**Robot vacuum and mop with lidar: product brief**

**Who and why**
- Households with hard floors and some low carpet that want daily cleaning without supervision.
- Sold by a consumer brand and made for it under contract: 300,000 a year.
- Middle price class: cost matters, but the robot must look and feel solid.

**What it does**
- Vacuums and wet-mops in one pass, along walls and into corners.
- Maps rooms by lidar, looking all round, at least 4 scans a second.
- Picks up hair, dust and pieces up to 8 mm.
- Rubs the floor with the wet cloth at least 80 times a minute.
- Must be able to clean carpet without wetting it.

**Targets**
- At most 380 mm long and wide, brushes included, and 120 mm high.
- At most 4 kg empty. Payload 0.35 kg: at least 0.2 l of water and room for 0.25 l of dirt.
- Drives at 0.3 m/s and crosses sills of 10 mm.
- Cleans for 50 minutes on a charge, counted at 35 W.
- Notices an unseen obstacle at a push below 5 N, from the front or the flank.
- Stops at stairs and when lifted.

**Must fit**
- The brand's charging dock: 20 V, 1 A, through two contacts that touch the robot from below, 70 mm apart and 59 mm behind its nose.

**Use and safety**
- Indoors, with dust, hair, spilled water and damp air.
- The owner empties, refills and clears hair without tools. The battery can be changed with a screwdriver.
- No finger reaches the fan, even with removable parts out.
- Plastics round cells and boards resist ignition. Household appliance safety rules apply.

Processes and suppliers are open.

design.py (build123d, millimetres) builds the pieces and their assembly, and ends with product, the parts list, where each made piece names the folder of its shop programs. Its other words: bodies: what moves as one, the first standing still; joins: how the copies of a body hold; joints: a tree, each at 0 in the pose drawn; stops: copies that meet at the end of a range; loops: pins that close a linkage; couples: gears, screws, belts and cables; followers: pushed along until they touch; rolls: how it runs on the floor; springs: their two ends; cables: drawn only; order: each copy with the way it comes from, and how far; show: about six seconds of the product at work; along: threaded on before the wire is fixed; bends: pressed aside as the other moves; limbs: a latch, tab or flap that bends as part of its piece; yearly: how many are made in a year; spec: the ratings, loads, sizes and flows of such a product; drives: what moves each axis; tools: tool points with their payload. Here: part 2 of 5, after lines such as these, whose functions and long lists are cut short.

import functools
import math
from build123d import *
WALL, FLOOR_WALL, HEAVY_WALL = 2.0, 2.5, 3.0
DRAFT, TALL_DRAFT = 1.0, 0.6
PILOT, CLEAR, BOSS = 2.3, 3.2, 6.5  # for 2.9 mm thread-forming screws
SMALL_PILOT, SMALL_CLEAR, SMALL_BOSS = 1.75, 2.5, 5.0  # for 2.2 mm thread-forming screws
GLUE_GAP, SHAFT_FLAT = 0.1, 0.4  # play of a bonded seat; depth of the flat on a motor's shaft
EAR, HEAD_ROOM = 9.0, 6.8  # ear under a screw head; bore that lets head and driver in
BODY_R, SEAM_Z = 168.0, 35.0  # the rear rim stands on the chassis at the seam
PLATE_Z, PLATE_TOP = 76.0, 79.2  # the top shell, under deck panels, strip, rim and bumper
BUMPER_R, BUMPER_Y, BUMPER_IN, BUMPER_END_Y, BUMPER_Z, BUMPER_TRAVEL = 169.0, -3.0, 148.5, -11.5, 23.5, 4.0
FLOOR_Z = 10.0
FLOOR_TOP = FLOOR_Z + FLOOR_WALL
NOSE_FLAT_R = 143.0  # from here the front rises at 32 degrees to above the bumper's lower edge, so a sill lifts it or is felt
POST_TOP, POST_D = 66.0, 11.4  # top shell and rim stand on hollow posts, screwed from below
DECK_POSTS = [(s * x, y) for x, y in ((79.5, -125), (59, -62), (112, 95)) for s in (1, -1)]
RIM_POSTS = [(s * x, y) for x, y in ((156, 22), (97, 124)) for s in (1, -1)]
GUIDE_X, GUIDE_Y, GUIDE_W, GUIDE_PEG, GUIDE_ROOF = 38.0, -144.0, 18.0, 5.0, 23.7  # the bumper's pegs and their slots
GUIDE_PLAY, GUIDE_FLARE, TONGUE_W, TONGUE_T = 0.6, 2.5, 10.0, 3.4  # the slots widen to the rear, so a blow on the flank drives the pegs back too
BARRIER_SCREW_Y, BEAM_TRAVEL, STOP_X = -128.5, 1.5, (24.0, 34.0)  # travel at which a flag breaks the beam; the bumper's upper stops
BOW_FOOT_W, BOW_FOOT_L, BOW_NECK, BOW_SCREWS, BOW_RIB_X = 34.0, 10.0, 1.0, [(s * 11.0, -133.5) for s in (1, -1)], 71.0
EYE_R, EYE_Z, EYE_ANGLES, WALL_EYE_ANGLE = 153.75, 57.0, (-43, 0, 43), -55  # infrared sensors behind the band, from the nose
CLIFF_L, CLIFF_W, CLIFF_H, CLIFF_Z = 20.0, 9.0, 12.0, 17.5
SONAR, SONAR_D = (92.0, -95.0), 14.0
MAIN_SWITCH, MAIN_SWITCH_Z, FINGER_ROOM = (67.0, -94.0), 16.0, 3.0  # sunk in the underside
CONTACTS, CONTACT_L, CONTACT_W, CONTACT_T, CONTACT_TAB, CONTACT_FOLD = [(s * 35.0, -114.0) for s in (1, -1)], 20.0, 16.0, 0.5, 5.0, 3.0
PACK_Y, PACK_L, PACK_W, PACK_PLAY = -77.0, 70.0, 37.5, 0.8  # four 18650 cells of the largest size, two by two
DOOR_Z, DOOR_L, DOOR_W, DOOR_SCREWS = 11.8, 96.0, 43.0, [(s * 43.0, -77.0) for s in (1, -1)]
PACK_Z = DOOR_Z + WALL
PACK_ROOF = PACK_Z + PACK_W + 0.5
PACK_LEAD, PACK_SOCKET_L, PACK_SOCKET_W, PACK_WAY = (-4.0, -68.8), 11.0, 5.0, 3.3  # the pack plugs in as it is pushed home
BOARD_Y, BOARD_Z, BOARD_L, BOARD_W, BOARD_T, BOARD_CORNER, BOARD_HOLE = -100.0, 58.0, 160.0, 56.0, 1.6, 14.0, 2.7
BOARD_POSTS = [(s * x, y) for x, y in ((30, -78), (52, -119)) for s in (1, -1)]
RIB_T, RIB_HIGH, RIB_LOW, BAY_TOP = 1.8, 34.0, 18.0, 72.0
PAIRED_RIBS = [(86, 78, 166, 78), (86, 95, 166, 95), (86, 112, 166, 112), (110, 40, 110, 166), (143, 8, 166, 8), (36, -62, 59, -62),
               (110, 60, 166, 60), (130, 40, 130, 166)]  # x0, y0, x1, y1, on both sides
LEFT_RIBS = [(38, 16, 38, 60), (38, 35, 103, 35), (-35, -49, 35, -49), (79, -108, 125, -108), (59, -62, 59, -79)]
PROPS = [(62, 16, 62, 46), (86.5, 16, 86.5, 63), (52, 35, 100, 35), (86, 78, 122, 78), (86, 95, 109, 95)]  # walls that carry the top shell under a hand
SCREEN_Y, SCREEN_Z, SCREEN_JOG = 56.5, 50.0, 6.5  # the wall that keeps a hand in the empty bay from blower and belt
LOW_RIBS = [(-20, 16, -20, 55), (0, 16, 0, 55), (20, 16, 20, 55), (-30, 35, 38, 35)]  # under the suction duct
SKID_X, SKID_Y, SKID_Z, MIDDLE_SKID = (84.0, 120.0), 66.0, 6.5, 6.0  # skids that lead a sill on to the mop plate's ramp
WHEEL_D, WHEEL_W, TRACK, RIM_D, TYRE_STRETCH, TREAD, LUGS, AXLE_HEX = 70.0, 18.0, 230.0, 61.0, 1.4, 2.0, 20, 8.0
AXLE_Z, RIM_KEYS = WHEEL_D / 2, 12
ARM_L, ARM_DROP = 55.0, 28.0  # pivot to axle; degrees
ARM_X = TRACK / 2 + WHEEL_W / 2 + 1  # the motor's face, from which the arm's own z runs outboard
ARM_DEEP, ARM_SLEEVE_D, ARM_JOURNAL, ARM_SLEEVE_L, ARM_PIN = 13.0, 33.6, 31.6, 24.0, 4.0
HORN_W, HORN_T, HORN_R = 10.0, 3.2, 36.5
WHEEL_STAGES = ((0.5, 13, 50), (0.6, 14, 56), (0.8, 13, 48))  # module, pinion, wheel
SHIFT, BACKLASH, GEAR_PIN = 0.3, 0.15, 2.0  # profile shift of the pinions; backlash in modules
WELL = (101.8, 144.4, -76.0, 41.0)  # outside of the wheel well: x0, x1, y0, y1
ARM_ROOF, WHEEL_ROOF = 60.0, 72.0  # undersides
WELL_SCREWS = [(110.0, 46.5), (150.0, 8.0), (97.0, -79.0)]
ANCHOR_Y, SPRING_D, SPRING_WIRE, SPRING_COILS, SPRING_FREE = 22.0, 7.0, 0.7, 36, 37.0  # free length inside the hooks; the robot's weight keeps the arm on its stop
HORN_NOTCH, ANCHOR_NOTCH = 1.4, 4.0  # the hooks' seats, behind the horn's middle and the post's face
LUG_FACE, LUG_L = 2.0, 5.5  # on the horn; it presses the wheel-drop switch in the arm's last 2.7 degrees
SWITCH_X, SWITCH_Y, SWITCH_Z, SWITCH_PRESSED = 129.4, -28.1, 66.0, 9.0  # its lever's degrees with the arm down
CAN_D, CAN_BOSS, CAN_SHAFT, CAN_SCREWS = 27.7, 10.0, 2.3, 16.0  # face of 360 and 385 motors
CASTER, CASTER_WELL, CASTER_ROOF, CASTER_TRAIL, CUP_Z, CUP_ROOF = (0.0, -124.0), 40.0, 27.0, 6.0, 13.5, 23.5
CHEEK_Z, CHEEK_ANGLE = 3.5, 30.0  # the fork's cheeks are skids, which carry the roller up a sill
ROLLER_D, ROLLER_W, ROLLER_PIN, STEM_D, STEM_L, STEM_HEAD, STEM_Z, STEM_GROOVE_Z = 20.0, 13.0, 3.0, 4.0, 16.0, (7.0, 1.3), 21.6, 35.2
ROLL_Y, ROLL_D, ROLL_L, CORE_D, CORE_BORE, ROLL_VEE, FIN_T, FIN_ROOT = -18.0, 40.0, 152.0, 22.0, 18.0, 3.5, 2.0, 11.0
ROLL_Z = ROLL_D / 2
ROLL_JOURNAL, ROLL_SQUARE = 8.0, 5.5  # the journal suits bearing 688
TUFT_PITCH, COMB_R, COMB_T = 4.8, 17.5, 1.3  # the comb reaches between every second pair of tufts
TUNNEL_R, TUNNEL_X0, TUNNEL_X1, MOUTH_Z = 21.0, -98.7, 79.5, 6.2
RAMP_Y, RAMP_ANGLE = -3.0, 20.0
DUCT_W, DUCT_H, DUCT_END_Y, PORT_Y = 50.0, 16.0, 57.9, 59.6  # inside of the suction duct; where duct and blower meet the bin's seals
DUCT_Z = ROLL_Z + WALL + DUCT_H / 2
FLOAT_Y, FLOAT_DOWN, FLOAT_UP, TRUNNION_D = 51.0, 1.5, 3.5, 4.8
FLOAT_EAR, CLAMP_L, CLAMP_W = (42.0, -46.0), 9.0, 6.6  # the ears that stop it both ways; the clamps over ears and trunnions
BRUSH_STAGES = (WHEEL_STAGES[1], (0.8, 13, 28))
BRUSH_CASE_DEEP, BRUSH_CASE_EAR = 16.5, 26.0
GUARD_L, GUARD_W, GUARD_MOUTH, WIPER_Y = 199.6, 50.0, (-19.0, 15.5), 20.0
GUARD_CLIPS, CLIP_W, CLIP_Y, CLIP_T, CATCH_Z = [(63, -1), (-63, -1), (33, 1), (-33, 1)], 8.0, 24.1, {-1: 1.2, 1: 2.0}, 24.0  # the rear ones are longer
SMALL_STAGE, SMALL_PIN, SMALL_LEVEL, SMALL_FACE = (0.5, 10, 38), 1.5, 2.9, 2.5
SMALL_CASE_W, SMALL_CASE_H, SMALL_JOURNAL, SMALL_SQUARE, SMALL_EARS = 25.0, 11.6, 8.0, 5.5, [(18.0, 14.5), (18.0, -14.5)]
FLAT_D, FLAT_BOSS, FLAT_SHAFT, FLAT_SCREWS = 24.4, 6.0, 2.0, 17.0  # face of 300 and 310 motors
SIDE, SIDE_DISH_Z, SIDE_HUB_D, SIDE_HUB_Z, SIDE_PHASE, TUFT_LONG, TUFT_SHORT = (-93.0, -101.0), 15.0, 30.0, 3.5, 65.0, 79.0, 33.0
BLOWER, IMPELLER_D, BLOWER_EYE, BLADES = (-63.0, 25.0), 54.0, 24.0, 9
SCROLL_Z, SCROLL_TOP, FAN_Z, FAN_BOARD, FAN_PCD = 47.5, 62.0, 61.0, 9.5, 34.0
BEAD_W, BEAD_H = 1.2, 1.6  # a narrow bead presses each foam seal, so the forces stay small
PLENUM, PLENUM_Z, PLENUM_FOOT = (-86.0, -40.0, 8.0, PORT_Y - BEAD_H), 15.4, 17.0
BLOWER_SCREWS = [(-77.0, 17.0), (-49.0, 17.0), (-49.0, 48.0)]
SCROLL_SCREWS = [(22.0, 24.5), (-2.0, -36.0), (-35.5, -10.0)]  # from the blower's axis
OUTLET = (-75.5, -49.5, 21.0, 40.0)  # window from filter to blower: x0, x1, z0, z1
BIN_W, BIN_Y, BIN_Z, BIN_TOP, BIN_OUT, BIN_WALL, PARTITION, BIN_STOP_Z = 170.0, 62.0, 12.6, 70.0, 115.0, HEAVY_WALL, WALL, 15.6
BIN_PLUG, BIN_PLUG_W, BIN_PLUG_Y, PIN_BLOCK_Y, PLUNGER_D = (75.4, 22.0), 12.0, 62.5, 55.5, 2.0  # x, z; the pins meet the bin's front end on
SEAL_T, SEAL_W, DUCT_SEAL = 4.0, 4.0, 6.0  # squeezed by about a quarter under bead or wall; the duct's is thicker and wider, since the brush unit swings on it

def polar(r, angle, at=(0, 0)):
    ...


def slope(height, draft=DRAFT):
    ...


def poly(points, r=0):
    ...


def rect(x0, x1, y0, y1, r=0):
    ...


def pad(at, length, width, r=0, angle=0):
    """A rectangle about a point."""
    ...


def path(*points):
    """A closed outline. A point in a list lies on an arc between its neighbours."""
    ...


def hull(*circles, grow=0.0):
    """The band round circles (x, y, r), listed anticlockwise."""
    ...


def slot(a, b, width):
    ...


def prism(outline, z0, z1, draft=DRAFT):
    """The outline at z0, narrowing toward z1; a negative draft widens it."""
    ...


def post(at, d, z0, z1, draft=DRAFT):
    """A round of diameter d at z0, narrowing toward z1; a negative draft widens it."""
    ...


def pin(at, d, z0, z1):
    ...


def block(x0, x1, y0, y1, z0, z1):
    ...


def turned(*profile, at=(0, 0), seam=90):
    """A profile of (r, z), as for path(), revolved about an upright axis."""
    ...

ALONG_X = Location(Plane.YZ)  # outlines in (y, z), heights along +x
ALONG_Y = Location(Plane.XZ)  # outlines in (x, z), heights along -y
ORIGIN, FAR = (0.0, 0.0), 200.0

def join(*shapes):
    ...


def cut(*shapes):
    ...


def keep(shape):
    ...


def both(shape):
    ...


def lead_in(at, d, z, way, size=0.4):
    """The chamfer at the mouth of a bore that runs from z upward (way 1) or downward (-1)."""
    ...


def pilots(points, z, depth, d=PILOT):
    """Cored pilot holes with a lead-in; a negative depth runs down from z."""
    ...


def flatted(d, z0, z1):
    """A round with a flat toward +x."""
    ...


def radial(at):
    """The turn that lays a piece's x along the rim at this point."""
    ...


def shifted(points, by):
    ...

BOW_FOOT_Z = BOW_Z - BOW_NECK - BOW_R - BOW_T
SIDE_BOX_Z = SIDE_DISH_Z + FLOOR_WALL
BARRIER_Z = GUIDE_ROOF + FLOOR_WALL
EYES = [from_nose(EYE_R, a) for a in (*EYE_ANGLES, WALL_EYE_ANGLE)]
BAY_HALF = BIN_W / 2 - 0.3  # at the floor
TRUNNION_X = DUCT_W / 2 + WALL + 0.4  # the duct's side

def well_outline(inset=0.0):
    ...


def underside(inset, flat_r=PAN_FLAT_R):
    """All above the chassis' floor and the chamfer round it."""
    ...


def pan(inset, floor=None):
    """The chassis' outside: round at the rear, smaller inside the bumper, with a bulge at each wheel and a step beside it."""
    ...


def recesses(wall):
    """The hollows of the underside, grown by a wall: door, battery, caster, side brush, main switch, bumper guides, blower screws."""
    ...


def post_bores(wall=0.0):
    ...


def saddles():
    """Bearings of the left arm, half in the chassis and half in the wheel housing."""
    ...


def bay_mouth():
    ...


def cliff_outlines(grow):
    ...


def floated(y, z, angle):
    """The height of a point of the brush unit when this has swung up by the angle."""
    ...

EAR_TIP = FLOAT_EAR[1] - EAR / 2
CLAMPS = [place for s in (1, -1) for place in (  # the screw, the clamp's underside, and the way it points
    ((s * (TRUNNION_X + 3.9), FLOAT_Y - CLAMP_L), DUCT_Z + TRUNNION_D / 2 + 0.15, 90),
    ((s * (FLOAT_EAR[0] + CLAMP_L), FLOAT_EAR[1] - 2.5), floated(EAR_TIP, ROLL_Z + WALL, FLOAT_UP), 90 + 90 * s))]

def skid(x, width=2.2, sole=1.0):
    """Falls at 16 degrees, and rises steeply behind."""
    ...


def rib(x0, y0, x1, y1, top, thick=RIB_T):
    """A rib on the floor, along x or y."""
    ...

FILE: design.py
def make_chassis():
    root = FLOOR_TOP - 1
    side_ears = shifted(SMALL_EARS, SIDE)
    well_bosses = [(s * x, y) for x, y in WELL_SCREWS for s in (1, -1)]
    barriers = [(s * GUIDE_X, BARRIER_SCREW_Y) for s in (1, -1)]
    boss = lambda points, top, d=BOSS: [post(p, d, top, root, -TALL_DRAFT) for p in points]
    plug_x, plug_z = BIN_PLUG
    with BuildPart() as chassis:
        join(pan(0))
        cut(pan(FLOOR_WALL).cut(*recesses(FLOOR_WALL)))
        inside, nose = pan(0.8), underside(0.8, NOSE_FLAT_R)
        join([r & underside(0.8) for r in recesses(FLOOR_WALL)[1:2]])  # the battery bay stands higher than the wall
        join([s & inside for s in both(prism(well_outline(), SEAM_Z, root, -TALL_DRAFT))])
        join([post(p, POST_D, FLOOR_Z, POST_TOP, TALL_DRAFT) & (nose if p[1] < 0 else underside(0.8)) for p in DECK_POSTS + RIM_POSTS])
        # rear bay: side walls, the bin's front stop, and the seat of its contacts
        wall = lambda y1, top: prism(rect(BAY_HALF, BAY_HALF + 3.5, BIN_Y - 1, y1), root, top, TALL_DRAFT)
        join([s & inside for s in both(wall(BODY_R, SEAM_Z + 1))], [s & underside(0.8) for s in both(wall(134, BAY_TOP))])
        join(prism(rect(-36, BAY_HALF + 1, BIN_Y - 1.9, BIN_Y + 0.5), BIN_STOP_Z, root, -DRAFT))
        join(prism(rect(DUCT_W / 2 + DUCT_SEAL + 1, BAY_HALF + 3, BIN_Y - 2.4, BIN_Y + 0.3), root, BAY_TOP - 1, TALL_DRAFT))
        join(prism(rect(PLENUM[1] + 1.7, -DUCT_W / 2 - DUCT_SEAL - 1, SCREEN_Y, SCREEN_Y + FLOOR_WALL), root, SCREEN_Z - 0.5, TALL_DRAFT))
        join(rib(plug_x, PIN_BLOCK_Y - 2.2, plug_x, BIN_Y - 1, plug_z + BIN_PLUG_W / 2, WALL), [s for x in SKID_X for s in both(skid(x))], skid(0, MIDDLE_SKID, MIDDLE_SKID))
        cut(prism(rect(plug_x - BIN_PLUG_W / 2, plug_x + BIN_PLUG_W / 2, PIN_BLOCK_Y, BIN_Y + 2), plug_z - BIN_PLUG_W / 2, BAY_TOP, -TALL_DRAFT))
        # ribs
        join([s & inside for r in PAIRED_RIBS for s in both(rib(*r, RIB_HIGH))], [rib(*r, RIB_HIGH) & inside for r in LEFT_RIBS],
             [rib(*r, RIB_LOW) for r in LOW_RIBS], [rib(*r, PLATE_Z - 0.3, HEAVY_WALL) for r in PROPS])
        # bosses
        join(boss(well_bosses, SEAM_Z), boss(side_ears, SIDE_BOX_Z), boss(DOOR_SCREWS, PACK_Z + 10), boss(BOARD_POSTS, BOARD_Z))
        join(boss(BOW_SCREWS, BOW_FOOT_Z), boss(barriers, BARRIER_Z, SMALL_BOSS), boss([CASTER], STEM_GROOVE_Z - 0.2, 9))
        # the brush unit's bearings, and the pads on which its ears land
        join([boss([p], z)[0] for p, z, _ in CLAMPS], both(prism(rect(TRUNNION_X + 0.5, TRUNNION_X + 3, FLOAT_Y - CLAMP_L, FLOAT_Y + 4.6), CLAMPS[0][1], root, -TALL_DRAFT)))
        cut(ALONG_X * prism(slot((FLOAT_Y, DUCT_Z - 0.1), (FLOAT_Y, DUCT_Z + 5), TRUNNION_D + 0.2), -TRUNNION_X - 4, TRUNNION_X + 4, 0))
        join(boss([(s * FLOAT_EAR[0], EAR_TIP + WALL) for s in (1, -1)], floated(EAR_TIP, ROLL_Z, -FLOAT_DOWN), 2 * WALL))
        # seats of the sensors
        join([prism(outline, root, CLIFF_Z + 3) & nose for outline in cliff_outlines(1.7)], post(SONAR, SONAR_D + 3.6, root, FLOOR_TOP + 3))
        join([prism(pad(p, 10, 2.2, angle=radial(p)), SEAM_Z, EYE_Z + 1, TALL_DRAFT) for p in EYES])
        cut(recesses(0), post_bores())
        # openings
        cut(both(prism(well_outline(2.3), SEAM_Z, FLOOR_Z - 1, TALL_DRAFT)))
        cut(*map(both, saddles()), bay_mouth())
        cut(prism(rect(TUNNEL_X0 - 2.6, GUARD_L / 2 + 1.2, ROLL_Y - GUARD_W / 2 - 1.7, ROLL_Y + TUNNEL_R + 3.4), FLOOR_Z, FLOOR_TOP, 0))
        cut([prism(rect(x - CLIP_W / 2 - 1, x + CLIP_W / 2 + 1, ROLL_Y, ROLL_Y + s * (CLIP_Y + CLIP_T[s] + 2)), FLOOR_Z, FLOOR_TOP, 0) for x, s in GUARD_CLIPS])
        cut(prism(rect(5.5 - BAY_HALF, BAY_HALF - 5.5, BIN_Y + 5, FAR, 4), FLOOR_Z - 1, FLOOR_TOP, 0))  # the bin rides on the ledges that stay
        r, front, back = (GUIDE_PEG + GUIDE_PLAY) / 2, GUIDE_Y + GUIDE_PLAY / 2 - 0.05, GUIDE_Y + BUMPER_TRAVEL - GUIDE_PLAY / 2 + 0.05
        cut(both(prism(hull((GUIDE_X, front, r), (GUIDE_X + GUIDE_FLARE, back, r), (GUIDE_X - GUIDE_FLARE, back, r)), GUIDE_ROOF, BARRIER_Z, 0)))
        cut([prism(outline, CLIFF_Z, CLIFF_Z + 3, 0) for outline in cliff_outlines(GLUE_GAP)], [prism(outline, CLIFF_Z, FLOOR_Z) for outline in cliff_outlines(-1.4)])
        cut(pin(SONAR, SONAR_D + 0.2, FLOOR_TOP, FLOOR_TOP + 3), pin(SONAR, SONAR_D - 2, FLOOR_Z, FLOOR_TOP))
        cut([prism(pad(MAIN_SWITCH, MAIN_CUT_W + grow, MAIN_CUT_L + 0.2 + grow), MAIN_SWITCH_Z + z, MAIN_SWITCH_Z + FLOOR_WALL, 0) for grow, z in ((0, 0), (3, 1.6))])
        tab = CONTACT_L / 2 - 1.4
        cut([block(x + s * tab, x + s * (tab + 1.5), y - CONTACT_TAB / 2 - 0.1, y + CONTACT_TAB / 2 + 0.1, FLOOR_Z, FLOOR_TOP) for x, y in CONTACTS
            for s in (1, -1)])
        cut([prism(pad(PACK_LEAD, PACK_SOCKET_L + grow, PACK_SOCKET_W + grow), PACK_ROOF, PACK_ROOF + deep, 0) for grow, deep in ((2 * GLUE_GAP, WALL), (2.4, 0.8))])
        cut(pin(SIDE, SMALL_JOURNAL + 4.3, SIDE_DISH_Z, SIDE_BOX_Z))
        cut(pin(CASTER, STEM_D + 0.2, CASTER_ROOF, STEM_GROOVE_Z), lead_in(CASTER, STEM_D + 0.2, CASTER_ROOF, 1))
        # screw holes
        cut([pin(p, CLEAR, POST_TOP - FLOOR_WALL, POST_TOP) for p in DECK_POSTS + RIM_POSTS], [pin(p, CLEAR, FLOOR_Z, PLENUM_FOOT) for p in BLOWER_SCREWS])
        cut(pilots(well_bosses, SEAM_Z, -21), pilots(side_ears, SIDE_BOX_Z, -6.4), pilots(DOOR_SCREWS, PACK_Z, 8.4),
            [pilots([p], z, FLOOR_TOP + 1 - z)[0] for p, z, _ in CLAMPS])
        cut(pilots(BOARD_POSTS[:2], BOARD_Z, -5.4, SMALL_PILOT), pilots(BOARD_POSTS[2:], BOARD_Z, -11, SMALL_PILOT), pilots(BOW_SCREWS, BOW_FOOT_Z, -8),
            pilots(barriers, BARRIER_Z, -8, SMALL_PILOT))
    return chassis.part


def make_battery_door():
    with BuildPart() as door:
        with BuildSketch():
            RectangleRounded(DOOR_L, DOOR_W, 3.8)
            with Locations(*[(x, y - PACK_Y) for x, y in DOOR_SCREWS]):
                Circle(CLEAR / 2, mode=Mode.SUBTRACT)
        extrude(amount=WALL)
    return door.part


def contact(folded):
    """A plate with two tabs, which pass through the floor and are folded over on it; the lead is soldered to one."""
    t, half, top = CONTACT_T, CONTACT_L / 2, CONTACT_T + FLOOR_WALL
    x = half - 2 * t
    if folded:
        end = [(half, top - t), list(polar(2 * t, 45, (x, top - t))), (x, top + t), (x - CONTACT_FOLD, top + t), (x - CONTACT_FOLD, top), (x, top),
               list(polar(t, 45, (x, top - t))), (half - t, top - t)]
    else:
        tip = top - t + 0.75 * math.pi * t + CONTACT_FOLD
        end = [(half, tip), (half - t, tip)]
    tab = path((half - 3, 0), (x, 0), list(polar(2 * t, -45, (x, 2 * t))), (half, 2 * t), *end, (half - t, 2 * t), list(polar(t, -45, (x, 2 * t))), (x, t),
               (half - 3, t))
    with BuildPart() as plate:
        with BuildSketch():
            RectangleRounded(CONTACT_L - 3, CONTACT_W, 2)
        extrude(amount=t)
        join(both(ALONG_Y * prism(tab, -CONTACT_TAB / 2, CONTACT_TAB / 2, 0)))
    return plate.part


def make_charging_contact():
    return contact(folded=True)


# ================================================================ caster
ROLLER_AXLE = (CASTER_TRAIL, ROLLER_D / 2)


def make_caster_fork():
    top = CUP_ROOF + WALL
    with BuildPart() as fork:
        join(turned((17.1, CUP_Z), (18.9, CUP_Z), (18.7, top - 2), [18.1, top - 0.6], (16.7, top), (4.5, top), (4.4, CASTER_ROOF), (0, CASTER_ROOF), (0, STEM_Z),
                    (4.2, STEM_Z), (4.4, CUP_ROOF), (15.9, CUP_ROOF), [16.6, CUP_ROOF - 0.3], (16.9, CUP_ROOF - 1)))
        heel = slope(CUP_Z - CHEEK_Z, 90 - CHEEK_ANGLE) - 15.8
        side = poly([(-15.8, CUP_Z), (heel, CHEEK_Z), (10, CHEEK_Z), (15.6, CHEEK_Z + 4), (15.6, top), (-15.8, top)])
        join(both(prism(rect(ROLLER_W / 2 + 0.2, ROLLER_W / 2 + 2.8, -16, 15.4), CUP_ROOF + 0.5, CHEEK_Z, TALL_DRAFT) & (ALONG_X * prism(side, 0, FAR, 0))))
        cut(ALONG_X * pin(ROLLER_AXLE, ROLLER_PIN - 0.08, -12, 12), pin(ORIGIN, STEM_D - 0.06, STEM_Z, CASTER_ROOF), lead_in(ORIGIN, STEM_D - 0.06, STEM_Z, 1, 0.3))
    return fork.part


def make_caster_roller():
    r, w, bore = ROLLER_D / 2, ROLLER_W / 2, ROLLER_PIN / 2 + 0.1
    with BuildPart() as roller:
        join(turned((bore, -w), (r - 1.2, -w), [r, 0], (r - 1.2, w), (bore, w)))
        for way in (1, -1):
            cut(post(ORIGIN, 2 * r - 5.4, way * w, way, 2) - post(ORIGIN, 2 * bore + 3.4, way * w, way, -2))
    return roller.part


def make_caster_stem():
    (head_d, head_h), groove = STEM_HEAD, STEM_GROOVE_Z - STEM_Z
    with BuildPart() as stem:
        with BuildSketch(Plane.XZ):
            with BuildLine():
                Polyline((0, -head_h), (head_d / 2 - 0.3, -head_h), (head_d / 2, 0.3 - head_h), (head_d / 2, 0), (STEM_D / 2, 0), (STEM_D / 2, groove),
                         (1.6, groove),
                         (1.6, groove + 0.65), (STEM_D / 2, groove + 0.65), (STEM_D / 2, STEM_L - 0.4), (STEM_D / 2 - 0.4, STEM_L), (0, STEM_L),
                         close=True)  # groove for clip DIN 6799 3.2
            make_face()
        revolve(axis=Axis.Z)
    return stem.part


# ================================================================ gears
def gear_outline(module, teeth, shift):
    """Involute teeth of 20 degrees, one of them on +x."""
    r, pressure = module * teeth / 2, math.radians(20)
    base, tip, root = r * math.cos(pressure), r + module * (1 + shift), r - module * (1.25 - shift)
    involute = lambda a: math.tan(a) - a
    half = lambda radius: math.degrees((math.pi / 2 + 2 * shift * math.tan(pressure) - BACKLASH / 2) / teeth
                                       + involute(pressure) - involute(math.acos(min(base / radius, 1))))
    start = max(base, root)
    middle, points = (start + tip) / 2, []
    for k in range(teeth):
        flank = lambda s: [polar(root, 360 * k / teeth + s * half(start))] * (root < base - 0.02) + [
            polar(start, 360 * k / teeth + s * half(start)), list(polar(middle, 360 * k / teeth + s * half(middle))), polar(tip, 360 * k / teeth + s * half(tip))]
        points += flank(-1) + flank(1)[::-1]
    return path(*points)


def pinion_teeth(stage, z0, z1):
    return prism(gear_outline(stage[0], stage[1], SHIFT), z0, z1, 0)


def wheel_teeth(stage, z0, z1):
    return prism(gear_outline(stage[0], stage[2], -SHIFT), z0, z1, 0)


def span(stage):
    return stage[0] * (stage[1] + stage[2]) / 2


def ratio(*stages):
    return math.prod(s[2] / s[1] for s in stages)


def web_pocket(stage, hub_d, z0, z1):
    """Cores a wheel out between its hub and its rim."""
    return post(ORIGIN, stage[0] * (stage[2] - 2.5 - 2 * SHIFT) - 3.6, z0, z1, 3) - post(ORIGIN, hub_d, z0, z1, -3)


def phases(stages, centres, last=0.0):
    """The turn of each gear, from the motor's to the last, that lays teeth into gaps."""
    turns = [last]
    for (_, small, large), a, b in reversed(list(zip(stages, centres, centres[1:]))):
        line = math.degrees(math.atan2(a[1] - b[1], a[0] - b[0]))
        turns.insert(0, line + 180 + 180 / small - (turns[0] - line) * large / small)
    return turns


def hexagon(across):
    return poly([polar(across / math.sqrt(3), 60 * k) for k in range(6)])


def square(side):
    return pad(ORIGIN, side, side, 0.6)


def arm_centres():
    """Motor, first gear, second gear and axle, in the arm's own x and y."""
    a, b, c = map(span, WHEEL_STAGES)
    second = polar(c, 168, (ARM_L, 0))
    reach = math.hypot(*second)
    first = polar(a, math.degrees(math.atan2(second[1], second[0]) - math.acos((a * a + reach * reach - b * b) / (2 * a * reach))))
    return [ORIGIN, first, second, (ARM_L, 0.0)]


ARM_CENTRES = arm_centres()
ARM_SCREWS = [(10.0, 15.0), (33.0, -19.5), (ARM_L + 25.3, 0.0)]
ARM_MOTOR_TURN = math.degrees(math.atan2(ARM_CENTRES[1][1], ARM_CENTRES[1][0])) + 90  # its screws lie clear of the first gear
ARM_MOTOR_SCREWS = [polar(s * CAN_SCREWS / 2, ARM_MOTOR_TURN) for s in (1, -1)]
FIRST_Z, SECOND_Z, AXLE_JOURNAL = 4.6, 2.6, 10.0
PIN_SEATS, ARM_PIN_SEAT = (0.9, -1.1), ARM_DEEP - 0.3  # floors of the gear pins' seats, and of the pivot pin's
FIRST_POCKET, SECOND_POCKET = (WHEEL_STAGES[0], 6, 0, 1.2), (WHEEL_STAGES[1], 6, 9.4, 7.4)
AXLE_POCKET, AXLE_CORE = (WHEEL_STAGES[2], AXLE_JOURNAL + 1, 7.5, 5), (ORIGIN, 5, ARM_DEEP + WALL, -1.3)


def make_wheel_pinion():
    with BuildPart() as pinion:
        join(pinion_teeth(WHEEL_STAGES[0], 0, 5))
        cut(flatted(CAN_SHAFT - 0.06, 0, 5), lead_in(ORIGIN, CAN_SHAFT - 0.06, 0, 1, 0.3))
    return pinion.part


def make_first_gear():
    with BuildPart() as gear:
        join(wheel_teeth(WHEEL_STAGES[0], 0, 3), pinion_teeth(WHEEL_STAGES[1], 3, 7.8))
        cut(web_pocket(*FIRST_POCKET), pin(ORIGIN, GEAR_PIN + 0.15, 0, 7.8))
    return gear.part


def make_second_gear():
    """Serves the wheels and the brushroll."""
    with BuildPart() as gear:
        join(pinion_teeth(WHEEL_STAGES[2], 0, 5.4), wheel_teeth(WHEEL_STAGES[1], 5.4, 9.4))
        cut(web_pocket(*SECOND_POCKET), pin(ORIGIN, GEAR_PIN + 0.15, 0, 9.4))
    return gear.part


def make_axle_gear():
    """Last gear and axle in one, drawn at its height in the arm."""
    with BuildPart() as gear:
        join(wheel_teeth(WHEEL_STAGES[2], 2.6, 7.5), post(ORIGIN, AXLE_JOURNAL + 0.6, 7.5, ARM_DEEP - 0.2, TALL_DRAFT),
             pin(ORIGIN, AXLE_JOURNAL - 2, 7.5, ARM_DEEP + WALL))
        join(pin(ORIGIN, AXLE_JOURNAL, -3.3, 2.6), prism(hexagon(AXLE_HEX), -3.3, -11.3, TALL_DRAFT))
        cut(web_pocket(*AXLE_POCKET), post(*AXLE_CORE), pilots([ORIGIN], -11.3, 10.5))
    return gear.part


# ================================================================ wheel modules
def arm_outline(inset=0.0):
    _, first, second, axle = ARM_CENTRES
    return hull((0, 0, 13.5), (*first, 15.7), (*axle, 22.7), (*ARM_SCREWS[2], 3.6), (*axle, 22.7), (*second, ARM_ROOF - AXLE_Z - second[1]), grow=-inset)


@functools.cache
def arm_case():
    """The inboard half of the gearbox that is the swing arm; the sleeve round the motor is its pivot."""
    _, first, second, axle = ARM_CENTRES
    shoulder = WELL[0] + 2.6 - ARM_X
    with BuildPart() as case:
        join(prism(arm_outline(), 0, ARM_DEEP, TALL_DRAFT), post(ORIGIN, ARM_SLEEVE_D, 0, WALL))
        cut(prism(arm_outline(WALL), ARM_DEEP, WALL, TALL_DRAFT))
        join(post(ORIGIN, ARM_SLEEVE_D, 0, shoulder, TALL_DRAFT), pin(ORIGIN, ARM_JOURNAL, shoulder, -ARM_SLEEVE_L))
        join([post(p, SMALL_BOSS, WALL, ARM_DEEP, TALL_DRAFT) for p in ARM_SCREWS])
        join(post(first, 5, WALL, FIRST_Z - 0.2), post(second, 5, WALL, SECOND_Z - 0.2), post(second, 5, 0, -2.5), post(axle, 14, WALL, 2.4), post(axle, 14, 0, -3))
        cut(post(ORIGIN, CAN_D + 0.3, 0, -ARM_SLEEVE_L, -TALL_DRAFT), pin(ORIGIN, CAN_BOSS + 0.1, 0, WALL), [pin(p, 2.8, 0, WALL) for p in ARM_MOTOR_SCREWS])
        cut(pin(axle, AXLE_JOURNAL + 0.2, -3, 2.4), [pin(p, GEAR_PIN - 0.02, z, FIRST_Z) for p, z in zip((first, second), PIN_SEATS)],
            pilots(ARM_SCREWS, ARM_DEEP, -10, SMALL_PILOT))
    return case.part


@functools.cache
def arm_lid():
    """The outboard half, with the horn for the spring and the lug for the wheel-drop switch."""
    _, first, second, axle = ARM_CENTRES
    w, top = HORN_W / 2, ARM_DEEP + WALL
    horn = poly([(-w, 0), (w, 0), (w, HORN_R + 4), (-1, HORN_R + 4), (-1, HORN_R + 1.6), (HORN_NOTCH, HORN_R + 1), (HORN_NOTCH, HORN_R - 1), (-w, HORN_R - 3.5)])
    with BuildPart() as lid:
        join(prism(arm_outline(), ARM_DEEP, top), prism(horn, ARM_DEEP, ARM_DEEP + HORN_T), post(ORIGIN, 11, ARM_DEEP, WELL[1] - 2.6 - ARM_X))
        join(prism(rect(-0.9, LUG_FACE, HORN_R + 1.7, HORN_R + 3.9), ARM_DEEP, ARM_DEEP - LUG_L, TALL_DRAFT))
        lap = prism(arm_outline(WALL + 0.1), ARM_DEEP, ARM_DEEP - 0.8, 0) - prism(arm_outline(WALL + 1.1), ARM_DEEP, 0, 0)
        join(lap - [pin(p, SMALL_BOSS + 0.6, 0, ARM_DEEP) for p in ARM_SCREWS])
        join(post(first, 5, ARM_DEEP, FIRST_Z + 8), post(second, 5, ARM_DEEP, SECOND_Z + 9.6), [post(p, 5, top, top + 1.2) for p in (first, second)])
        join(post(ORIGIN, 6.4, ARM_DEEP, 8.3) - pin(ORIGIN, CAN_SHAFT + 0.9, 0, 11))  # keeps the pinion in mesh
        cut([pin(p, GEAR_PIN + 0.06, 0, top + 0.1) for p in (first, second)], pin(axle, AXLE_JOURNAL - 1.8, ARM_DEEP, top),
            pin(ORIGIN, ARM_PIN - 0.06, ARM_PIN_SEAT, top + 3))
        cut([pin(p, SMALL_CLEAR, ARM_DEEP, top) + pin(p, 4.5, top - 0.7, top) for p in ARM_SCREWS])
    return lid.part


HORN_X = ARM_X + ARM_DEEP + HORN_T / 2
HORN_Y, NOTCH_Y = HORN_NOTCH - ARM_L, ANCHOR_Y + ANCHOR_NOTCH  # where the hooks bear, with the arm up
SPRING_L = NOTCH_Y - HORN_Y
SWITCH_SCREWS = [(SWITCH_X + s * 3.25, SWITCH_Y) for s in (1, -1)]  # the microswitch's holes


def hood(inset):
    """The wheel housing's outside: low over the arm, round over the wheel."""
    x0, _, _, y1 = WELL
    over_wheel = prism(rect(x0 + inset, ARM_X + 2.6 - inset, -y1, y1 - inset - 0.2), SEAM_Z, FAR / 2,
                       TALL_DRAFT) & (ALONG_X * pin((0, AXLE_Z), 2 * (WHEEL_ROOF - AXLE_Z + WALL - min(inset, WALL)), 0, FAR))
    return prism(well_outline(inset), SEAM_Z, ARM_ROOF + WALL - min(inset, WALL), TALL_DRAFT) + over_wheel


@functools.cache
def wheel_housing():
    roof, drop = ARM_ROOF + WALL, math.radians(ARM_DROP)
    stop_y = HORN_W / 2 / math.cos(drop) + (roof - AXLE_Z) * math.tan(drop) - ARM_L  # the horn meets the slot's end here
    with BuildPart() as housing:
        join(hood(0), [prism(slot(p, (max(min(p[0], WELL[1] - 6), WELL[0] + 6), max(min(p[1], WELL[3] - 6), WELL[2] + 6)), EAR - 1), SEAM_Z, SEAM_Z + WALL) for p in WELL_SCREWS])
        cut(hood(2.2))
        join(prism(rect(HORN_X - 1.6, HORN_X + 1.6, ANCHOR_Y, ANCHOR_Y + 11), roof, AXLE_Z + HORN_R + 3.5, TALL_DRAFT))
        join([post(p, 4.4, ARM_ROOF + 1, SWITCH_Z) for p in SWITCH_SCREWS])
        cut(prism(rect(HORN_X - 3, HORN_X + 3, NOTCH_Y, NOTCH_Y + 1.6), AXLE_Z + HORN_R - 0.5, FAR / 2, -DRAFT))  # notch for the spring's hook
        cut(block(HORN_X - HORN_T / 2 - 0.6, HORN_X + HORN_T / 2 + 0.6, -ARM_L - HORN_W / 2 - 0.6, stop_y, ARM_ROOF, roof))
        cut(block(ARM_X + ARM_DEEP - LUG_L - 0.6, HORN_X, -ARM_L - 1.6, -ARM_L + LUG_FACE + 0.7, ARM_ROOF, roof))  # lets the lug through
        cut(saddles(), [pin(p, CLEAR, SEAM_Z, SEAM_Z + WALL) for p in WELL_SCREWS], pilots(SWITCH_SCREWS, SWITCH_Z, -4.8, 1.45))
    return housing.part


def make_left_arm_case():
    return arm_case()


def make_right_arm_case():
    return mirror(arm_case(), Plane.XY)


def make_left_arm_lid():
    return arm_lid()


def make_right_arm_lid():
    return mirror(arm_lid(), Plane.XY)


def make_left_wheel_housing():
    return wheel_housing()


def make_right_wheel_housing():
    return mirror(wheel_housing(), Plane.YZ)


HUB_WEB = 5.7  # from the wheel's inboard face


def rim(d, play=0.0):
    """The tyre's seat. Its keys lie on either half by turns, and stop the tyre turning or walking off."""
    middle, pitch = WHEEL_W / 2, 360 / RIM_KEYS
    keys = [prism(pad(polar(d / 2, k * pitch), 1.6, 6 + play, angle=k * pitch), middle, WHEEL_W * (k % 2), -TALL_DRAFT if play else TALL_DRAFT)
            for k in range(RIM_KEYS)]
    return [post(ORIGIN, d, middle, end, TALL_DRAFT) for end in (0, WHEEL_W)] + keys


def make_wheel_hub():
    web_top = HUB_WEB + WALL
    with BuildPart() as hub:
        join(rim(RIM_D))
        cut(post(ORIGIN, RIM_D - 3.8, 0, HUB_WEB), post(ORIGIN, RIM_D - 3.8, WHEEL_W, web_top))
        join(post(ORIGIN, 14, web_top, WHEEL_W - 2.5), [prism(pad(polar(RIM_D / 4 + 2.2, 60 * k), RIM_D / 2 - 6.6, 1.4, angle=60 * k), web_top,
             WHEEL_W - 4) for k in range(6)])
        cut(prism(hexagon(AXLE_HEX - 0.1), web_top, WHEEL_W, -TALL_DRAFT), pin(ORIGIN, CLEAR, 0, WHEEL_W))
    return hub.part


def make_tyre():
    r, pitch, middle = WHEEL_D / 2, 360 / LUGS, WHEEL_W / 2
    with BuildPart() as tyre:
        join(pin(ORIGIN, WHEEL_D, middle - 0.8, middle + 0.8))
        for way, turn in ((1, 0), (-1, pitch / 2)):
            points = []
            for a in (turn + k * pitch for k in range(LUGS)):
                points += [polar(r - TREAD, a - 0.34 * pitch), polar(r - 0.05, a - 0.28 * pitch), list(polar(r - 0.05, a)), polar(r - 0.05, a + 0.28 * pitch),
                           polar(r - TREAD, a + 0.34 * pitch)]
            join(prism(path(*points), middle + way * 0.8, middle + way * middle, 1.5))
        cut(rim(RIM_D - TYRE_STRETCH, 0.2))
    return tyre.part


def make_arm_spring():
    """Its hooks lie in the notches of horn and post; it is drawn as a tube from notch to notch"""
    with BuildPart() as spring:
        with BuildSketch():
            Circle(SPRING_D / 2)
            Circle(SPRING_D / 2 - SPRING_WIRE, mode=Mode.SUBTRACT)
        extrude(amount=SPRING_L)
    return spring.part


# ================================================================ brush unit
BRUSH_CENTRES = [(0.0, span(BRUSH_STAGES[0]) + span(BRUSH_STAGES[1])), (0.0, span(BRUSH_STAGES[1])), ORIGIN]  # motor, second gear, roll
BRUSH_COVER_SCREWS = [(16.0, 0.0), (-16.0, 0.0), (0.0, BRUSH_CENTRES[0][1] + 10.8)]
BRUSH_MOTOR_SCREWS = [(s * CAN_SCREWS / 2, BRUSH_CENTRES[0][1]) for s in (1, -1)]
BRUSH_CASE_SCREWS = [(s * BRUSH_CASE_EAR, 0.0) for s in (1, -1)]
BRUSH_GEAR_Z = 6.3
ROLL_POCKET = (BRUSH_STAGES[1], 11, BRUSH_GEAR_Z + 5, BRUSH_GEAR_Z + 2.5)
CAP_X = ROLL_L / 2 + 2  # where the idle bearing begins


def under_mouth(drop=0.0):
    """All below the brush unit's mouth, lowered by drop: level behind, and rising toward the nose."""
    y, z = ROLL_Y + RAMP_Y - slope(drop, RAMP_ANGLE / 2), MOUTH_Z - drop
    return ALONG_X * prism(poly([(y - 40, z + slope(40, RAMP_ANGLE)), (y - 40, -FAR), (FAR, -FAR), (FAR, z), (y, z)]), -FAR, FAR, 0)


def tunnel(wall):
    """The brush chamber grown by a wall: round on top, open below."""
    r, x0, x1 = TUNNEL_R + wall, TUNNEL_X0 - 0.9 * wall, TUNNEL_X1 + 3
    roof = (ALONG_X * pin((ROLL_Y, ROLL_Z), 2 * r, x0 - 1, x1)) & prism(rect(x0, x1 + 3, -FAR, FAR), ROLL_Z, FAR / 2, TALL_DRAFT)
    return roof + prism(rect(x0, x1, ROLL_Y - r, ROLL_Y + r), ROLL_Z, MOUTH_Z, TALL_DRAFT if wall > WALL / 2 else -TALL_DRAFT)


def duct_outline(grow=0.0):
    return pad((0, DUCT_Z), DUCT_W + 2 * grow, DUCT_H + 2 * grow, 3 + grow)


def duct_bore(past=0.0):
    return ALONG_Y * prism(duct_outline(slope(past, TALL_DRAFT)), -DUCT_END_Y - past, -ROLL_Y - 5, TALL_DRAFT)


def port_bead(outline, y, lean=0.0):
    """The bead round a port, which presses into the bin's seal; outline gives the port, grown. Its crest leans about the duct's middle."""
    bead = ALONG_Y * (prism(outline(0.6 + BEAD_W), BEAD_H + 0.4 - y, -y - 1, 0) - prism(outline(0.6), BEAD_H + 0.4 - y, -y - 1, 0))
    return bead & (Pos(0, y, DUCT_Z) * Rot(lean, 0, 0) * block(-FAR, FAR, -FAR, 0, -FAR, FAR))


COMB = [2 * TUFT_PITCH * k for k in range(-7, 8)]


def make_brush_housing():
    bosses = shifted(BRUSH_CASE_SCREWS, (ROLL_Y, ROLL_Z))
    duct = rect(-TRUNNION_X, TRUNNION_X, ROLL_Y, DUCT_END_Y - BEAD_H)
    y, z = polar(COMB_R, 132, (ROLL_Y, ROLL_Z))  # the comb's tips
    across = lambda x, side, half, y0, y1: rect(x - half, x + half, ROLL_Y + side * y0, ROLL_Y + side * y1)
    with BuildPart() as housing:
        join(tunnel(WALL), [prism(duct, DUCT_Z, DUCT_Z + way * (DUCT_H / 2 + WALL), TALL_DRAFT) for way in (1, -1)])
        join(port_bead(duct_outline, DUCT_END_Y, TALL_DRAFT + (FLOAT_UP - FLOAT_DOWN) / 2))  # square to the seal in the middle of the swing
        join(ALONG_X * pin((FLOAT_Y, DUCT_Z), TRUNNION_D, -TRUNNION_X - 5, TRUNNION_X + 5))
        join(both(prism(slot(FLOAT_EAR, (FLOAT_EAR[0], ROLL_Y), EAR), ROLL_Z, ROLL_Z + WALL, 0)))
        join([ALONG_X * pin(p, BOSS, TUNNEL_X1 - 10, TUNNEL_X1) for p in bosses])
        # eyes for the guard's clips
        join([prism(across(x, s, CLIP_W / 2 + 2.3, TUNNEL_R, CLIP_Y + CLIP_T[s] + 2.2), ROLL_Z, CATCH_Z) for x, s in GUARD_CLIPS])
        cut([prism(across(x, s, CLIP_W / 2 + 0.2, TUNNEL_R + WALL, CLIP_Y + CLIP_T[s] + 0.1), CATCH_Z, ROLL_Z, -TALL_DRAFT) for x, s in GUARD_CLIPS])
        teeth = [prism(rect(x - COMB_T / 2, x + COMB_T / 2, y - 7, y), z, ROLL_Z + TUNNEL_R, -TALL_DRAFT) for x in COMB]  # they strip hair out of the bristles
        cut(tunnel(0).cut(*teeth), duct_bore(), block(TUNNEL_X1, FAR, -FAR, FAR, 0, FAR), under_mouth())
        cut([ALONG_X * hole for hole in pilots(bosses, TUNNEL_X1, -8)])
    return housing.part


def make_brush_clamp():
    with BuildPart() as clamp:
        join(prism(slot(ORIGIN, (CLAMP_L + 1, 0), CLAMP_W), 0, FLOOR_WALL))
        cut(pin(ORIGIN, CLEAR, 0, FLOOR_WALL))
    return clamp.part


def brush_case_outline(inset=0.0):
    motor, second, _ = BRUSH_CENTRES
    right, left, _ = BRUSH_COVER_SCREWS
    return hull((0, 0, ROLL_Z - MOUTH_Z - 0.1), (*right, 3.4), (*second, 19.5), (*motor, 14), (*second, 19.5), (*left, 3.4), grow=-inset)


def mouth_line(half, front):
    """The mouth's edge about the roll's axis, seen from an end; front: 1 if the nose lies toward -x."""
    foot = MOUTH_Z - ROLL_Z
    return [(front * x, y) for x, y in ((-half, foot + slope(half + RAMP_Y, RAMP_ANGLE)), (RAMP_Y, foot), (half, foot))][::front]

def make_brush_gear_case():
    """Closes the tunnel's driven end; drawn about the roll's axis, with y up."""
    motor, second, _ = BRUSH_CENTRES
    floor, r = FLOOR_WALL, TUNNEL_R + WALL
    with BuildPart() as case:
        join(prism(brush_case_outline(), 0, BRUSH_CASE_DEEP, TALL_DRAFT), prism(poly([*mouth_line(r, 1), (r, 14), (-r, 14)], 2), 0, floor),
             prism(slot(*BRUSH_CASE_SCREWS, EAR - 1), 0, floor))
        cut(prism(brush_case_outline(1.6), BRUSH_CASE_DEEP, floor, TALL_DRAFT))
        join(post(ORIGIN, 25.6, floor, 6), post(second, 7.4, floor, BRUSH_GEAR_Z - 0.2),
             [post(p, SMALL_BOSS, floor, BRUSH_CASE_DEEP, TALL_DRAFT) for p in BRUSH_COVER_SCREWS])
        cut(pin(ORIGIN, 21 + GLUE_GAP, 1, 6), pin(ORIGIN, 18, 0, 1), lead_in(ORIGIN, 21 + GLUE_GAP, 6, -1))  # seat of bearing 6801
        cut(pin(motor, CAN_BOSS + 0.1, 0, floor), [pin(p, 2.8, 0, floor) for p in BRUSH_MOTOR_SCREWS], [pin(p, CLEAR, 0, floor) for p in BRUSH_CASE_SCREWS])
        cut(pin(second, GEAR_PIN - 0.02, 2.4, BRUSH_GEAR_Z), pilots(BRUSH_COVER_SCREWS, BRUSH_CASE_DEEP, -14, SMALL_PILOT))
    return case.part


def make_brush_gear_cover():
    second = BRUSH_CENTRES[1]
    with BuildPart() as cover:
        join(prism(brush_case_outline(0.15), 0, WALL), post(second, 5, 0, -0.6), post(second, 5, WALL, WALL + 1.2))
        join(post((0, -4.4), 3, 0, BRUSH_GEAR_Z + 5.4 - BRUSH_CASE_DEEP))  # keeps the roll gear in its bearing
        cut(pin(second, GEAR_PIN + 0.06, -1, WALL + 0.1), [pin(p, SMALL_CLEAR, 0, WALL) for p in BRUSH_COVER_SCREWS])
    return cover.part


def make_brush_pinion():
    with BuildPart() as pinion:
        join(post(ORIGIN, 7, 6.5, 0), pinion_teeth(BRUSH_STAGES[0], 6.5, 11))
        cut(flatted(CAN_SHAFT - 0.06, 0, 11), lead_in(ORIGIN, CAN_SHAFT - 0.06, 0, 1, 0.3))
    return pinion.part


def make_roll_gear():
    """Its hub runs in bearing 6801 and takes the roll's square end; drawn at its height in the case."""
    top = BRUSH_GEAR_Z + 5
    with BuildPart() as gear:
        join(wheel_teeth(BRUSH_STAGES[1], BRUSH_GEAR_Z, top), pin(ORIGIN, 14, 6, BRUSH_GEAR_Z), pin(ORIGIN, 12.06, 0.6, 6))
        cut(web_pocket(*ROLL_POCKET), pin(ORIGIN, ROLL_JOURNAL + 0.2, 0, 3.7), prism(square(ROLL_SQUARE + 0.2), 3.7, top, 0),
            lead_in(ORIGIN, ROLL_JOURNAL + 0.2, 0.6, 1))
    return gear.part


def vee_y(x):
    """A row of the brushroll is a shallow V whose ends lead, so it steers hair to the duct in the middle."""
    return ROLL_VEE * (1 - 4 * abs(x) / ROLL_L)


def chevron(width, length):
    x, w = length / 2, width / 2
    return poly([(-x, vee_y(x) - w), (0, vee_y(0) - w), (x, vee_y(x) - w), (x, vee_y(x) + w), (0, vee_y(0) + w), (-x, vee_y(x) + w)])


ROW_L, ROW_TOP = ROLL_L - 6, FIN_ROOT + 2.6


def roll_bore():
    return ALONG_X * post(ORIGIN, CORE_BORE, ROLL_L / 2, 1, TALL_DRAFT)


def make_roll_core():
    with BuildPart() as core:
        Cylinder(CORE_D / 2, ROLL_L, rotation=(0, 90, 0))
        join([Rot(90 * k, 0, 0) * prism(chevron(FIN_T + 3.2, ROLL_L - 2), 8.6, ROW_TOP, 2) for k in range(4)])
        cut([Rot(90 * k, 0, 0) * prism(chevron(FIN_T + GLUE_GAP, ROW_L + 4 * GLUE_GAP), FIN_ROOT, ROW_TOP, 0) for k in range(4)], both(roll_bore()))
    return core.part


def make_roll_fin():
    with BuildPart() as fin:
        join(prism(chevron(FIN_T, ROW_L), FIN_ROOT, ROW_TOP, 0), prism(chevron(FIN_T, ROW_L), ROW_TOP, ROLL_D / 2, 3))
        keep(ALONG_X * pin(ORIGIN, ROLL_D, -FAR, FAR))
        cut([prism(pad((x, 0), COMB_T + 1.3, ROLL_D), COMB_R - 1, ROLL_D, -3) for x in COMB])  # the comb passes here
    return fin.part


def make_roll_plug():
    """Either end of the roll: a journal for bearing 688, and a square for the drive."""
    journal_end = CAP_X - ROLL_L / 2 + 5
    with BuildPart() as plug:
        join(post(ORIGIN, CORE_BORE - 0.06, 0, -5, TALL_DRAFT), post(ORIGIN, 26, 0, 1.5), pin(ORIGIN, 10, 1.5, CAP_X - ROLL_L / 2),
             pin(ORIGIN, ROLL_JOURNAL + 0.04, 1.5, journal_end))
        join(prism(square(ROLL_SQUARE), journal_end, journal_end + 5))
        cut(post(ORIGIN, CORE_BORE - 3.6, -5, -0.5), post(ORIGIN, 4, -1, journal_end - 1.5), post(ORIGIN, 2.4, 0, journal_end + 3.5))
    return plug.part


def make_roll_cap():
    """Idle end: it closes the tunnel, and stands on the guard; drawn with y up."""
    r = TUNNEL_R - 0.15
    with BuildPart() as cap:
        join(prism(path(*mouth_line(r, -1), (r, 0), [0, r], (-r, 0)), 0, WALL), post(ORIGIN, 20, WALL, 6.6), post(ORIGIN, 15.6, 6.6, 11.7))
        cut(pin(ORIGIN, 16 + GLUE_GAP, 0, 5), post(ORIGIN, 12.6, 5, 10.3), lead_in(ORIGIN, 16 + GLUE_GAP, 0, 1))  # seat of bearing 688
    return cap.part


def clip_slice(x, side, shape):
    """The width of one of the guard's clips, cut from a shape that is drawn at the rear edge."""
    return Location((x, ROLL_Y, 0), 90 - 90 * side) * (shape & prism(pad(ORIGIN, CLIP_W, FAR), MOUTH_Z - WALL, CATCH_Z + 3, TALL_DRAFT))


def guard_clip(side):
    back, root = CLIP_Y + CLIP_T[side], MOUTH_Z - WALL
    outline = [(CLIP_Y - 0.4, root), (back - 0.25, root), (back, CATCH_Z - 0.1), (back + 0.75, CATCH_Z + 0.5), (back + 0.75, CATCH_Z + 1), (back - 0.3, CATCH_Z + 3),
               (CLIP_Y + 0.05, CATCH_Z + 3)]
    return ALONG_X * prism(poly(outline), -CLIP_W, CLIP_W, 0)


def make_brush_guard():
    """Its ramp lifts the unit over sills. Each clip holds 8 N, so a finger pulls one side off."""
    bottom, (front, back) = MOUTH_Z - WALL, GUARD_MOUTH
    with BuildPart() as guard:
        join([prism(pad((0, ROLL_Y), GUARD_L, GUARD_W, 5), 0, CATCH_Z, 0) & under_mouth()], [clip_slice(x, side, guard_clip(side)) for x, side in GUARD_CLIPS])
        cut(under_mouth(WALL), prism(rect(0.5 - CAP_X, CAP_X - 0.5, ROLL_Y + front, ROLL_Y + back, 2), 0, CATCH_Z, 0))
        edge = ROLL_Y + GUARD_W / 2
        cut(ALONG_X * prism(poly([(edge - 1.2, bottom), (edge + 2, bottom), (edge + 2, bottom + 1.9)]), -FAR, FAR, 0))  # for backing off a rug
        join(prism(rect(-CAP_X - WALL - 0.15, -CAP_X - 2 * WALL, ROLL_Y + RAMP_Y, ROLL_Y + 18), MOUTH_Z, MOUTH_Z + 3))  # keeps the roll in its socket
        cut(prism(pad((0, ROLL_Y + WIPER_Y), ROLL_L + 0.1, 3.1), bottom, bottom + 0.8, 0))
    return guard.part


# ================================================================ small gearbox, side brush
SMALL_CENTRES = [(k * span(SMALL_STAGE), 0.0) for k in (3, 2, 1, 0)]  # motor, two gears, output
SMALL_MOTOR_SCREWS = [(SMALL_CENTRES[0][0], s * FLAT_SCREWS / 2) for s in (1, -1)]
SMALL_Z, SMALL_BUSH, SMALL_END = 2.6, -4.0, -10.2  # lowest gear; end of the bush; end of the square
SMALL_CLICK = -5.3  # groove round the square, for the side brush's catch
SMALL_EAR_TOP = SMALL_CASE_H + 1.5


def small_outline(inset=0.0):
    return slot(ORIGIN, SMALL_CENTRES[0], SMALL_CASE_W - 2 * inset)


def make_small_gear_case():
    motor, upper, lower, _ = SMALL_CENTRES
    with BuildPart() as case:
        join(prism(small_outline(), 0, SMALL_CASE_H, TALL_DRAFT), [post(p, BOSS + 0.5, 0, SMALL_CASE_H, TALL_DRAFT) for p in SMALL_EARS])
        cut(prism(small_outline(1.7), SMALL_CASE_H, WALL, TALL_DRAFT))
        join(post(upper, 3.8, WALL, SMALL_Z + SMALL_LEVEL - 0.2), post(lower, 3.8, WALL, SMALL_Z - 0.2), post(ORIGIN, SMALL_JOURNAL + 4, 0, SMALL_BUSH))
        join(post(motor, 5.6, WALL, SMALL_Z + 2 * SMALL_LEVEL - 0.7) - post(motor, FLAT_SHAFT + 0.9, SMALL_CASE_H, WALL))  # keeps the pinion in mesh
        cut(pin(ORIGIN, SMALL_JOURNAL + 0.2, SMALL_BUSH, WALL), [pin(p, SMALL_PIN - 0.015, 0.8, SMALL_CASE_H) for p in (upper, lower)])
        cut([post(p, CLEAR, 0, SMALL_CASE_H, -TALL_DRAFT) for p in SMALL_EARS])
    return case.part


def make_small_gear_lid():
    """Carries the motor; drawn at its height on the case."""
    motor, upper, lower, _ = SMALL_CENTRES
    z, top, gear_top = SMALL_CASE_H, SMALL_CASE_H + WALL, SMALL_Z + SMALL_LEVEL + SMALL_FACE
    with BuildPart() as lid:
        join(prism(small_outline(0.1), z, top), [post(p, BOSS + 0.3, z, top) for p in SMALL_EARS])
        join(post(upper, 3.8, z, gear_top + SMALL_LEVEL + 0.2), post(lower, 3.8, z, gear_top + 0.2), post(ORIGIN, 6, z, gear_top + 0.6))
        cut([pin(p, SMALL_PIN + 0.06, 0, top - 0.75) for p in (upper, lower)], pin(ORIGIN, 3.2, 0, top - 1))
        cut(pin(motor, FLAT_BOSS + 0.1, z, top), [pin(p, 2.2, z, top) for p in SMALL_MOTOR_SCREWS], [pin(p, CLEAR, z, top) for p in SMALL_EARS])
        cut([pin(p, BOSS + 1, SMALL_EAR_TOP, top) for p in SMALL_EARS])
    return lid.part


def make_small_pinion():
    with BuildPart() as pinion:
        join(pinion_teeth(SMALL_STAGE, 0, 3.2))
        cut(flatted(FLAT_SHAFT - 0.06, 0, 3.2))
    return pinion.part


def make_small_gear():
    with BuildPart() as gear:
        join(pinion_teeth(SMALL_STAGE, 0, SMALL_LEVEL), wheel_teeth(SMALL_STAGE, SMALL_LEVEL, SMALL_LEVEL + SMALL_FACE))
        cut(pin(ORIGIN, SMALL_PIN + 0.15, 0, SMALL_LEVEL + SMALL_FACE))
    return gear.part


def make_small_output_gear():
    top = SMALL_Z + SMALL_FACE
    with BuildPart() as gear:
        join(wheel_teeth(SMALL_STAGE, SMALL_Z, top), pin(ORIGIN, 10, WALL + 0.1, SMALL_Z), pin(ORIGIN, SMALL_JOURNAL, SMALL_BUSH - 0.2, SMALL_Z))
        join(prism(square(SMALL_SQUARE), SMALL_BUSH - 0.2, SMALL_END, TALL_DRAFT), pin(ORIGIN, 3, top, SMALL_CASE_H + 0.9))
        cut(pilots([ORIGIN], SMALL_END, 12.5, SMALL_PILOT))  # cores the shaft out
        low, high = SMALL_CLICK - 0.4, SMALL_CLICK + 0.4
        cut(prism(square(SMALL_SQUARE + 1), low, high, 0) - prism(square(SMALL_SQUARE - 0.8), low, high, 0))
    return gear.part


TUFT_ANGLES, TUFT_W, TUFT_Z = (0, 120, 240), 3.0, SIDE_HUB_Z + 1.8


def tuft_slots():
    return [prism(pad(polar(SIDE_HUB_D / 2, a), 16, TUFT_W + 0.04, angle=a), TUFT_Z, SIDE_DISH_Z, -TALL_DRAFT) for a in TUFT_ANGLES]


def make_side_brush_hub():
    """A tongue beside its socket clicks into the shaft's groove, so the brush pulls off by hand."""
    r, z, seat = SIDE_HUB_D / 2, SIDE_HUB_Z, SIDE_BOX_Z + SMALL_END
    face, click = -SMALL_SQUARE / 2, SIDE_BOX_Z + SMALL_CLICK
    with BuildPart() as hub:
        join(turned((0, z), (r - 3, z), [r - 0.9, z + 1], (r - 0.1, z + 3), (r, z + 7), (r - 1.6, z + 7), (r - 1.7, z + 3.2), [r - 2.2, z + 2.2], (r - 3.2, TUFT_Z),
             (0, TUFT_Z)))
        join(post(ORIGIN, 11, TUFT_Z, SIDE_BOX_Z + SMALL_BUSH - 0.5),
             [prism(pad(polar(9.2, a), 9, TUFT_W + 3, angle=a), z + 1.5, TUFT_Z + TUFT_W) for a in TUFT_ANGLES])
        cut(tuft_slots(), prism(square(SMALL_SQUARE), seat, SIDE_DISH_Z, -TALL_DRAFT), pin(ORIGIN, 4.8, z, seat - 1.4))
        cut(block(-6, face - 1.25, -2.6, 2.6, seat, SIDE_DISH_Z), [block(-6, -2, s * 1.7, s * 2.6, seat, SIDE_DISH_Z) for s in (1, -1)])  # these free the tongue
        join(ALONG_Y * prism(poly([(face - 0.4, click + 0.7), (face + 0.3, click), (face - 0.4, click - 0.7)]), -1.6, 1.6, 0))
    return hub.part


# ================================================================ blower, drawn about its axis
BLOWER_FEET = shifted(BLOWER_SCREWS, (-BLOWER[0], -BLOWER[1]))
FAN_POSTS = [polar(FAN_PCD / 2, a) for a in (90, 210, 330)]
IMPELLER_Z, IMPELLER_BACK = SCROLL_Z + 4, FAN_Z - 2.4


def volute(wall, end=33.0):
    """Widens clockwise from the tongue to the outlet, which blows to the rear."""
    r = IMPELLER_D / 2 + 2 + wall
    x = wall - 20
    tongue = (x, math.sqrt(r * r - x * x))
    return path((-r - 6, end), (-r - 6, 2), list(polar(r + 6, 225, (0, 2))), (0, -r - 4), [r + 2, -2], (0, r), list(polar(r, 110)), tongue, (x, end))


def plenum_outline(inset=0.0):
    x0, x1, y0, y1 = PLENUM
    return rect(x0 + inset, x1 - inset, y0 + inset, y1 - inset, 5 - inset).moved(Location((-BLOWER[0], -BLOWER[1], 0)))


def outlet_outline(grow=0.0):
    x0, x1, z0, z1 = OUTLET
    return rect(x0 - grow, x1 + grow, z0 - grow, z1 + grow, 3 + grow)


def plenum_windows():
    """Three slots, too narrow for a finger."""
    x0, x1, z0, z1 = OUTLET
    pitch = (x1 - x0 + WALL) / 3
    slots = [rect(x0 + k * pitch, x0 + (k + 1) * pitch - WALL, z0, z1, 2) for k in range(3)]
    return [Pos(-BLOWER[0], -BLOWER[1]) * ALONG_Y * prism(outline, -PORT_Y + 5, -PORT_Y - 8, -TALL_DRAFT) for outline in slots]


def outlet_bead():
    return Pos(-BLOWER[0], -BLOWER[1]) * port_bead(outlet_outline, PORT_Y, TALL_DRAFT)


def make_blower_scroll():
    floor = SCROLL_Z + WALL
    with BuildPart() as scroll:
        join(prism(volute(WALL), SCROLL_Z, SCROLL_TOP, TALL_DRAFT), prism(plenum_outline(), SCROLL_Z, floor),
             prism(plenum_outline(), SCROLL_Z, PLENUM_Z, TALL_DRAFT), outlet_bead())
        join([post(p, SMALL_BOSS + 0.4, SCROLL_Z, SCROLL_TOP, TALL_DRAFT) for p in SCROLL_SCREWS])
        cut(prism(volute(0, 36), SCROLL_TOP, floor, TALL_DRAFT), prism(plenum_outline(2.2), SCROLL_Z, PLENUM_Z, -TALL_DRAFT))
        join([post(p, BOSS - 0.3, SCROLL_Z, PLENUM_FOOT, TALL_DRAFT) for p in BLOWER_FEET])
        cut(pin(ORIGIN, BLOWER_EYE, SCROLL_Z, floor), plenum_windows(), pilots(BLOWER_FEET, PLENUM_FOOT, 26), pilots(SCROLL_SCREWS, SCROLL_TOP, -12.5, SMALL_PILOT))
    return scroll.part


def make_blower_lid():
    top = SCROLL_TOP + WALL
    with BuildPart() as lid:
        join(prism(volute(WALL - 0.2), SCROLL_TOP, top), [post(p, SMALL_BOSS + 1, SCROLL_TOP, top) for p in SCROLL_SCREWS],
             [post(p, BOSS, top, FAN_Z + FAN_BOARD) for p in FAN_POSTS])
        cut(pin(ORIGIN, 25, SCROLL_TOP, top), [pin(p, SMALL_CLEAR, SCROLL_TOP, top) for p in SCROLL_SCREWS], pilots(FAN_POSTS, FAN_Z + FAN_BOARD, -7.1))
    return lid.part


def make_impeller():
    r = IMPELLER_D / 2 - 0.2
    blade = path(polar(11.5, 0), list(polar(19, 27)), polar(r, 45), polar(r, 40), list(polar(19, 21)), polar(11.5, -8))  # swept back
    with BuildPart() as impeller:
        join(post(ORIGIN, IMPELLER_D, IMPELLER_BACK, IMPELLER_BACK + 1.6), post(ORIGIN, 7.4, IMPELLER_BACK, IMPELLER_Z + 2))
        join([prism(blade.rotate(Axis.Z, 360 * k / BLADES), IMPELLER_BACK, IMPELLER_Z, TALL_DRAFT) for k in range(BLADES)])
        cut(pin(ORIGIN, 2.95, IMPELLER_Z, FAN_Z), lead_in(ORIGIN, 2.95, IMPELLER_BACK + 1.6, -1, 0.3))
    return impeller.part
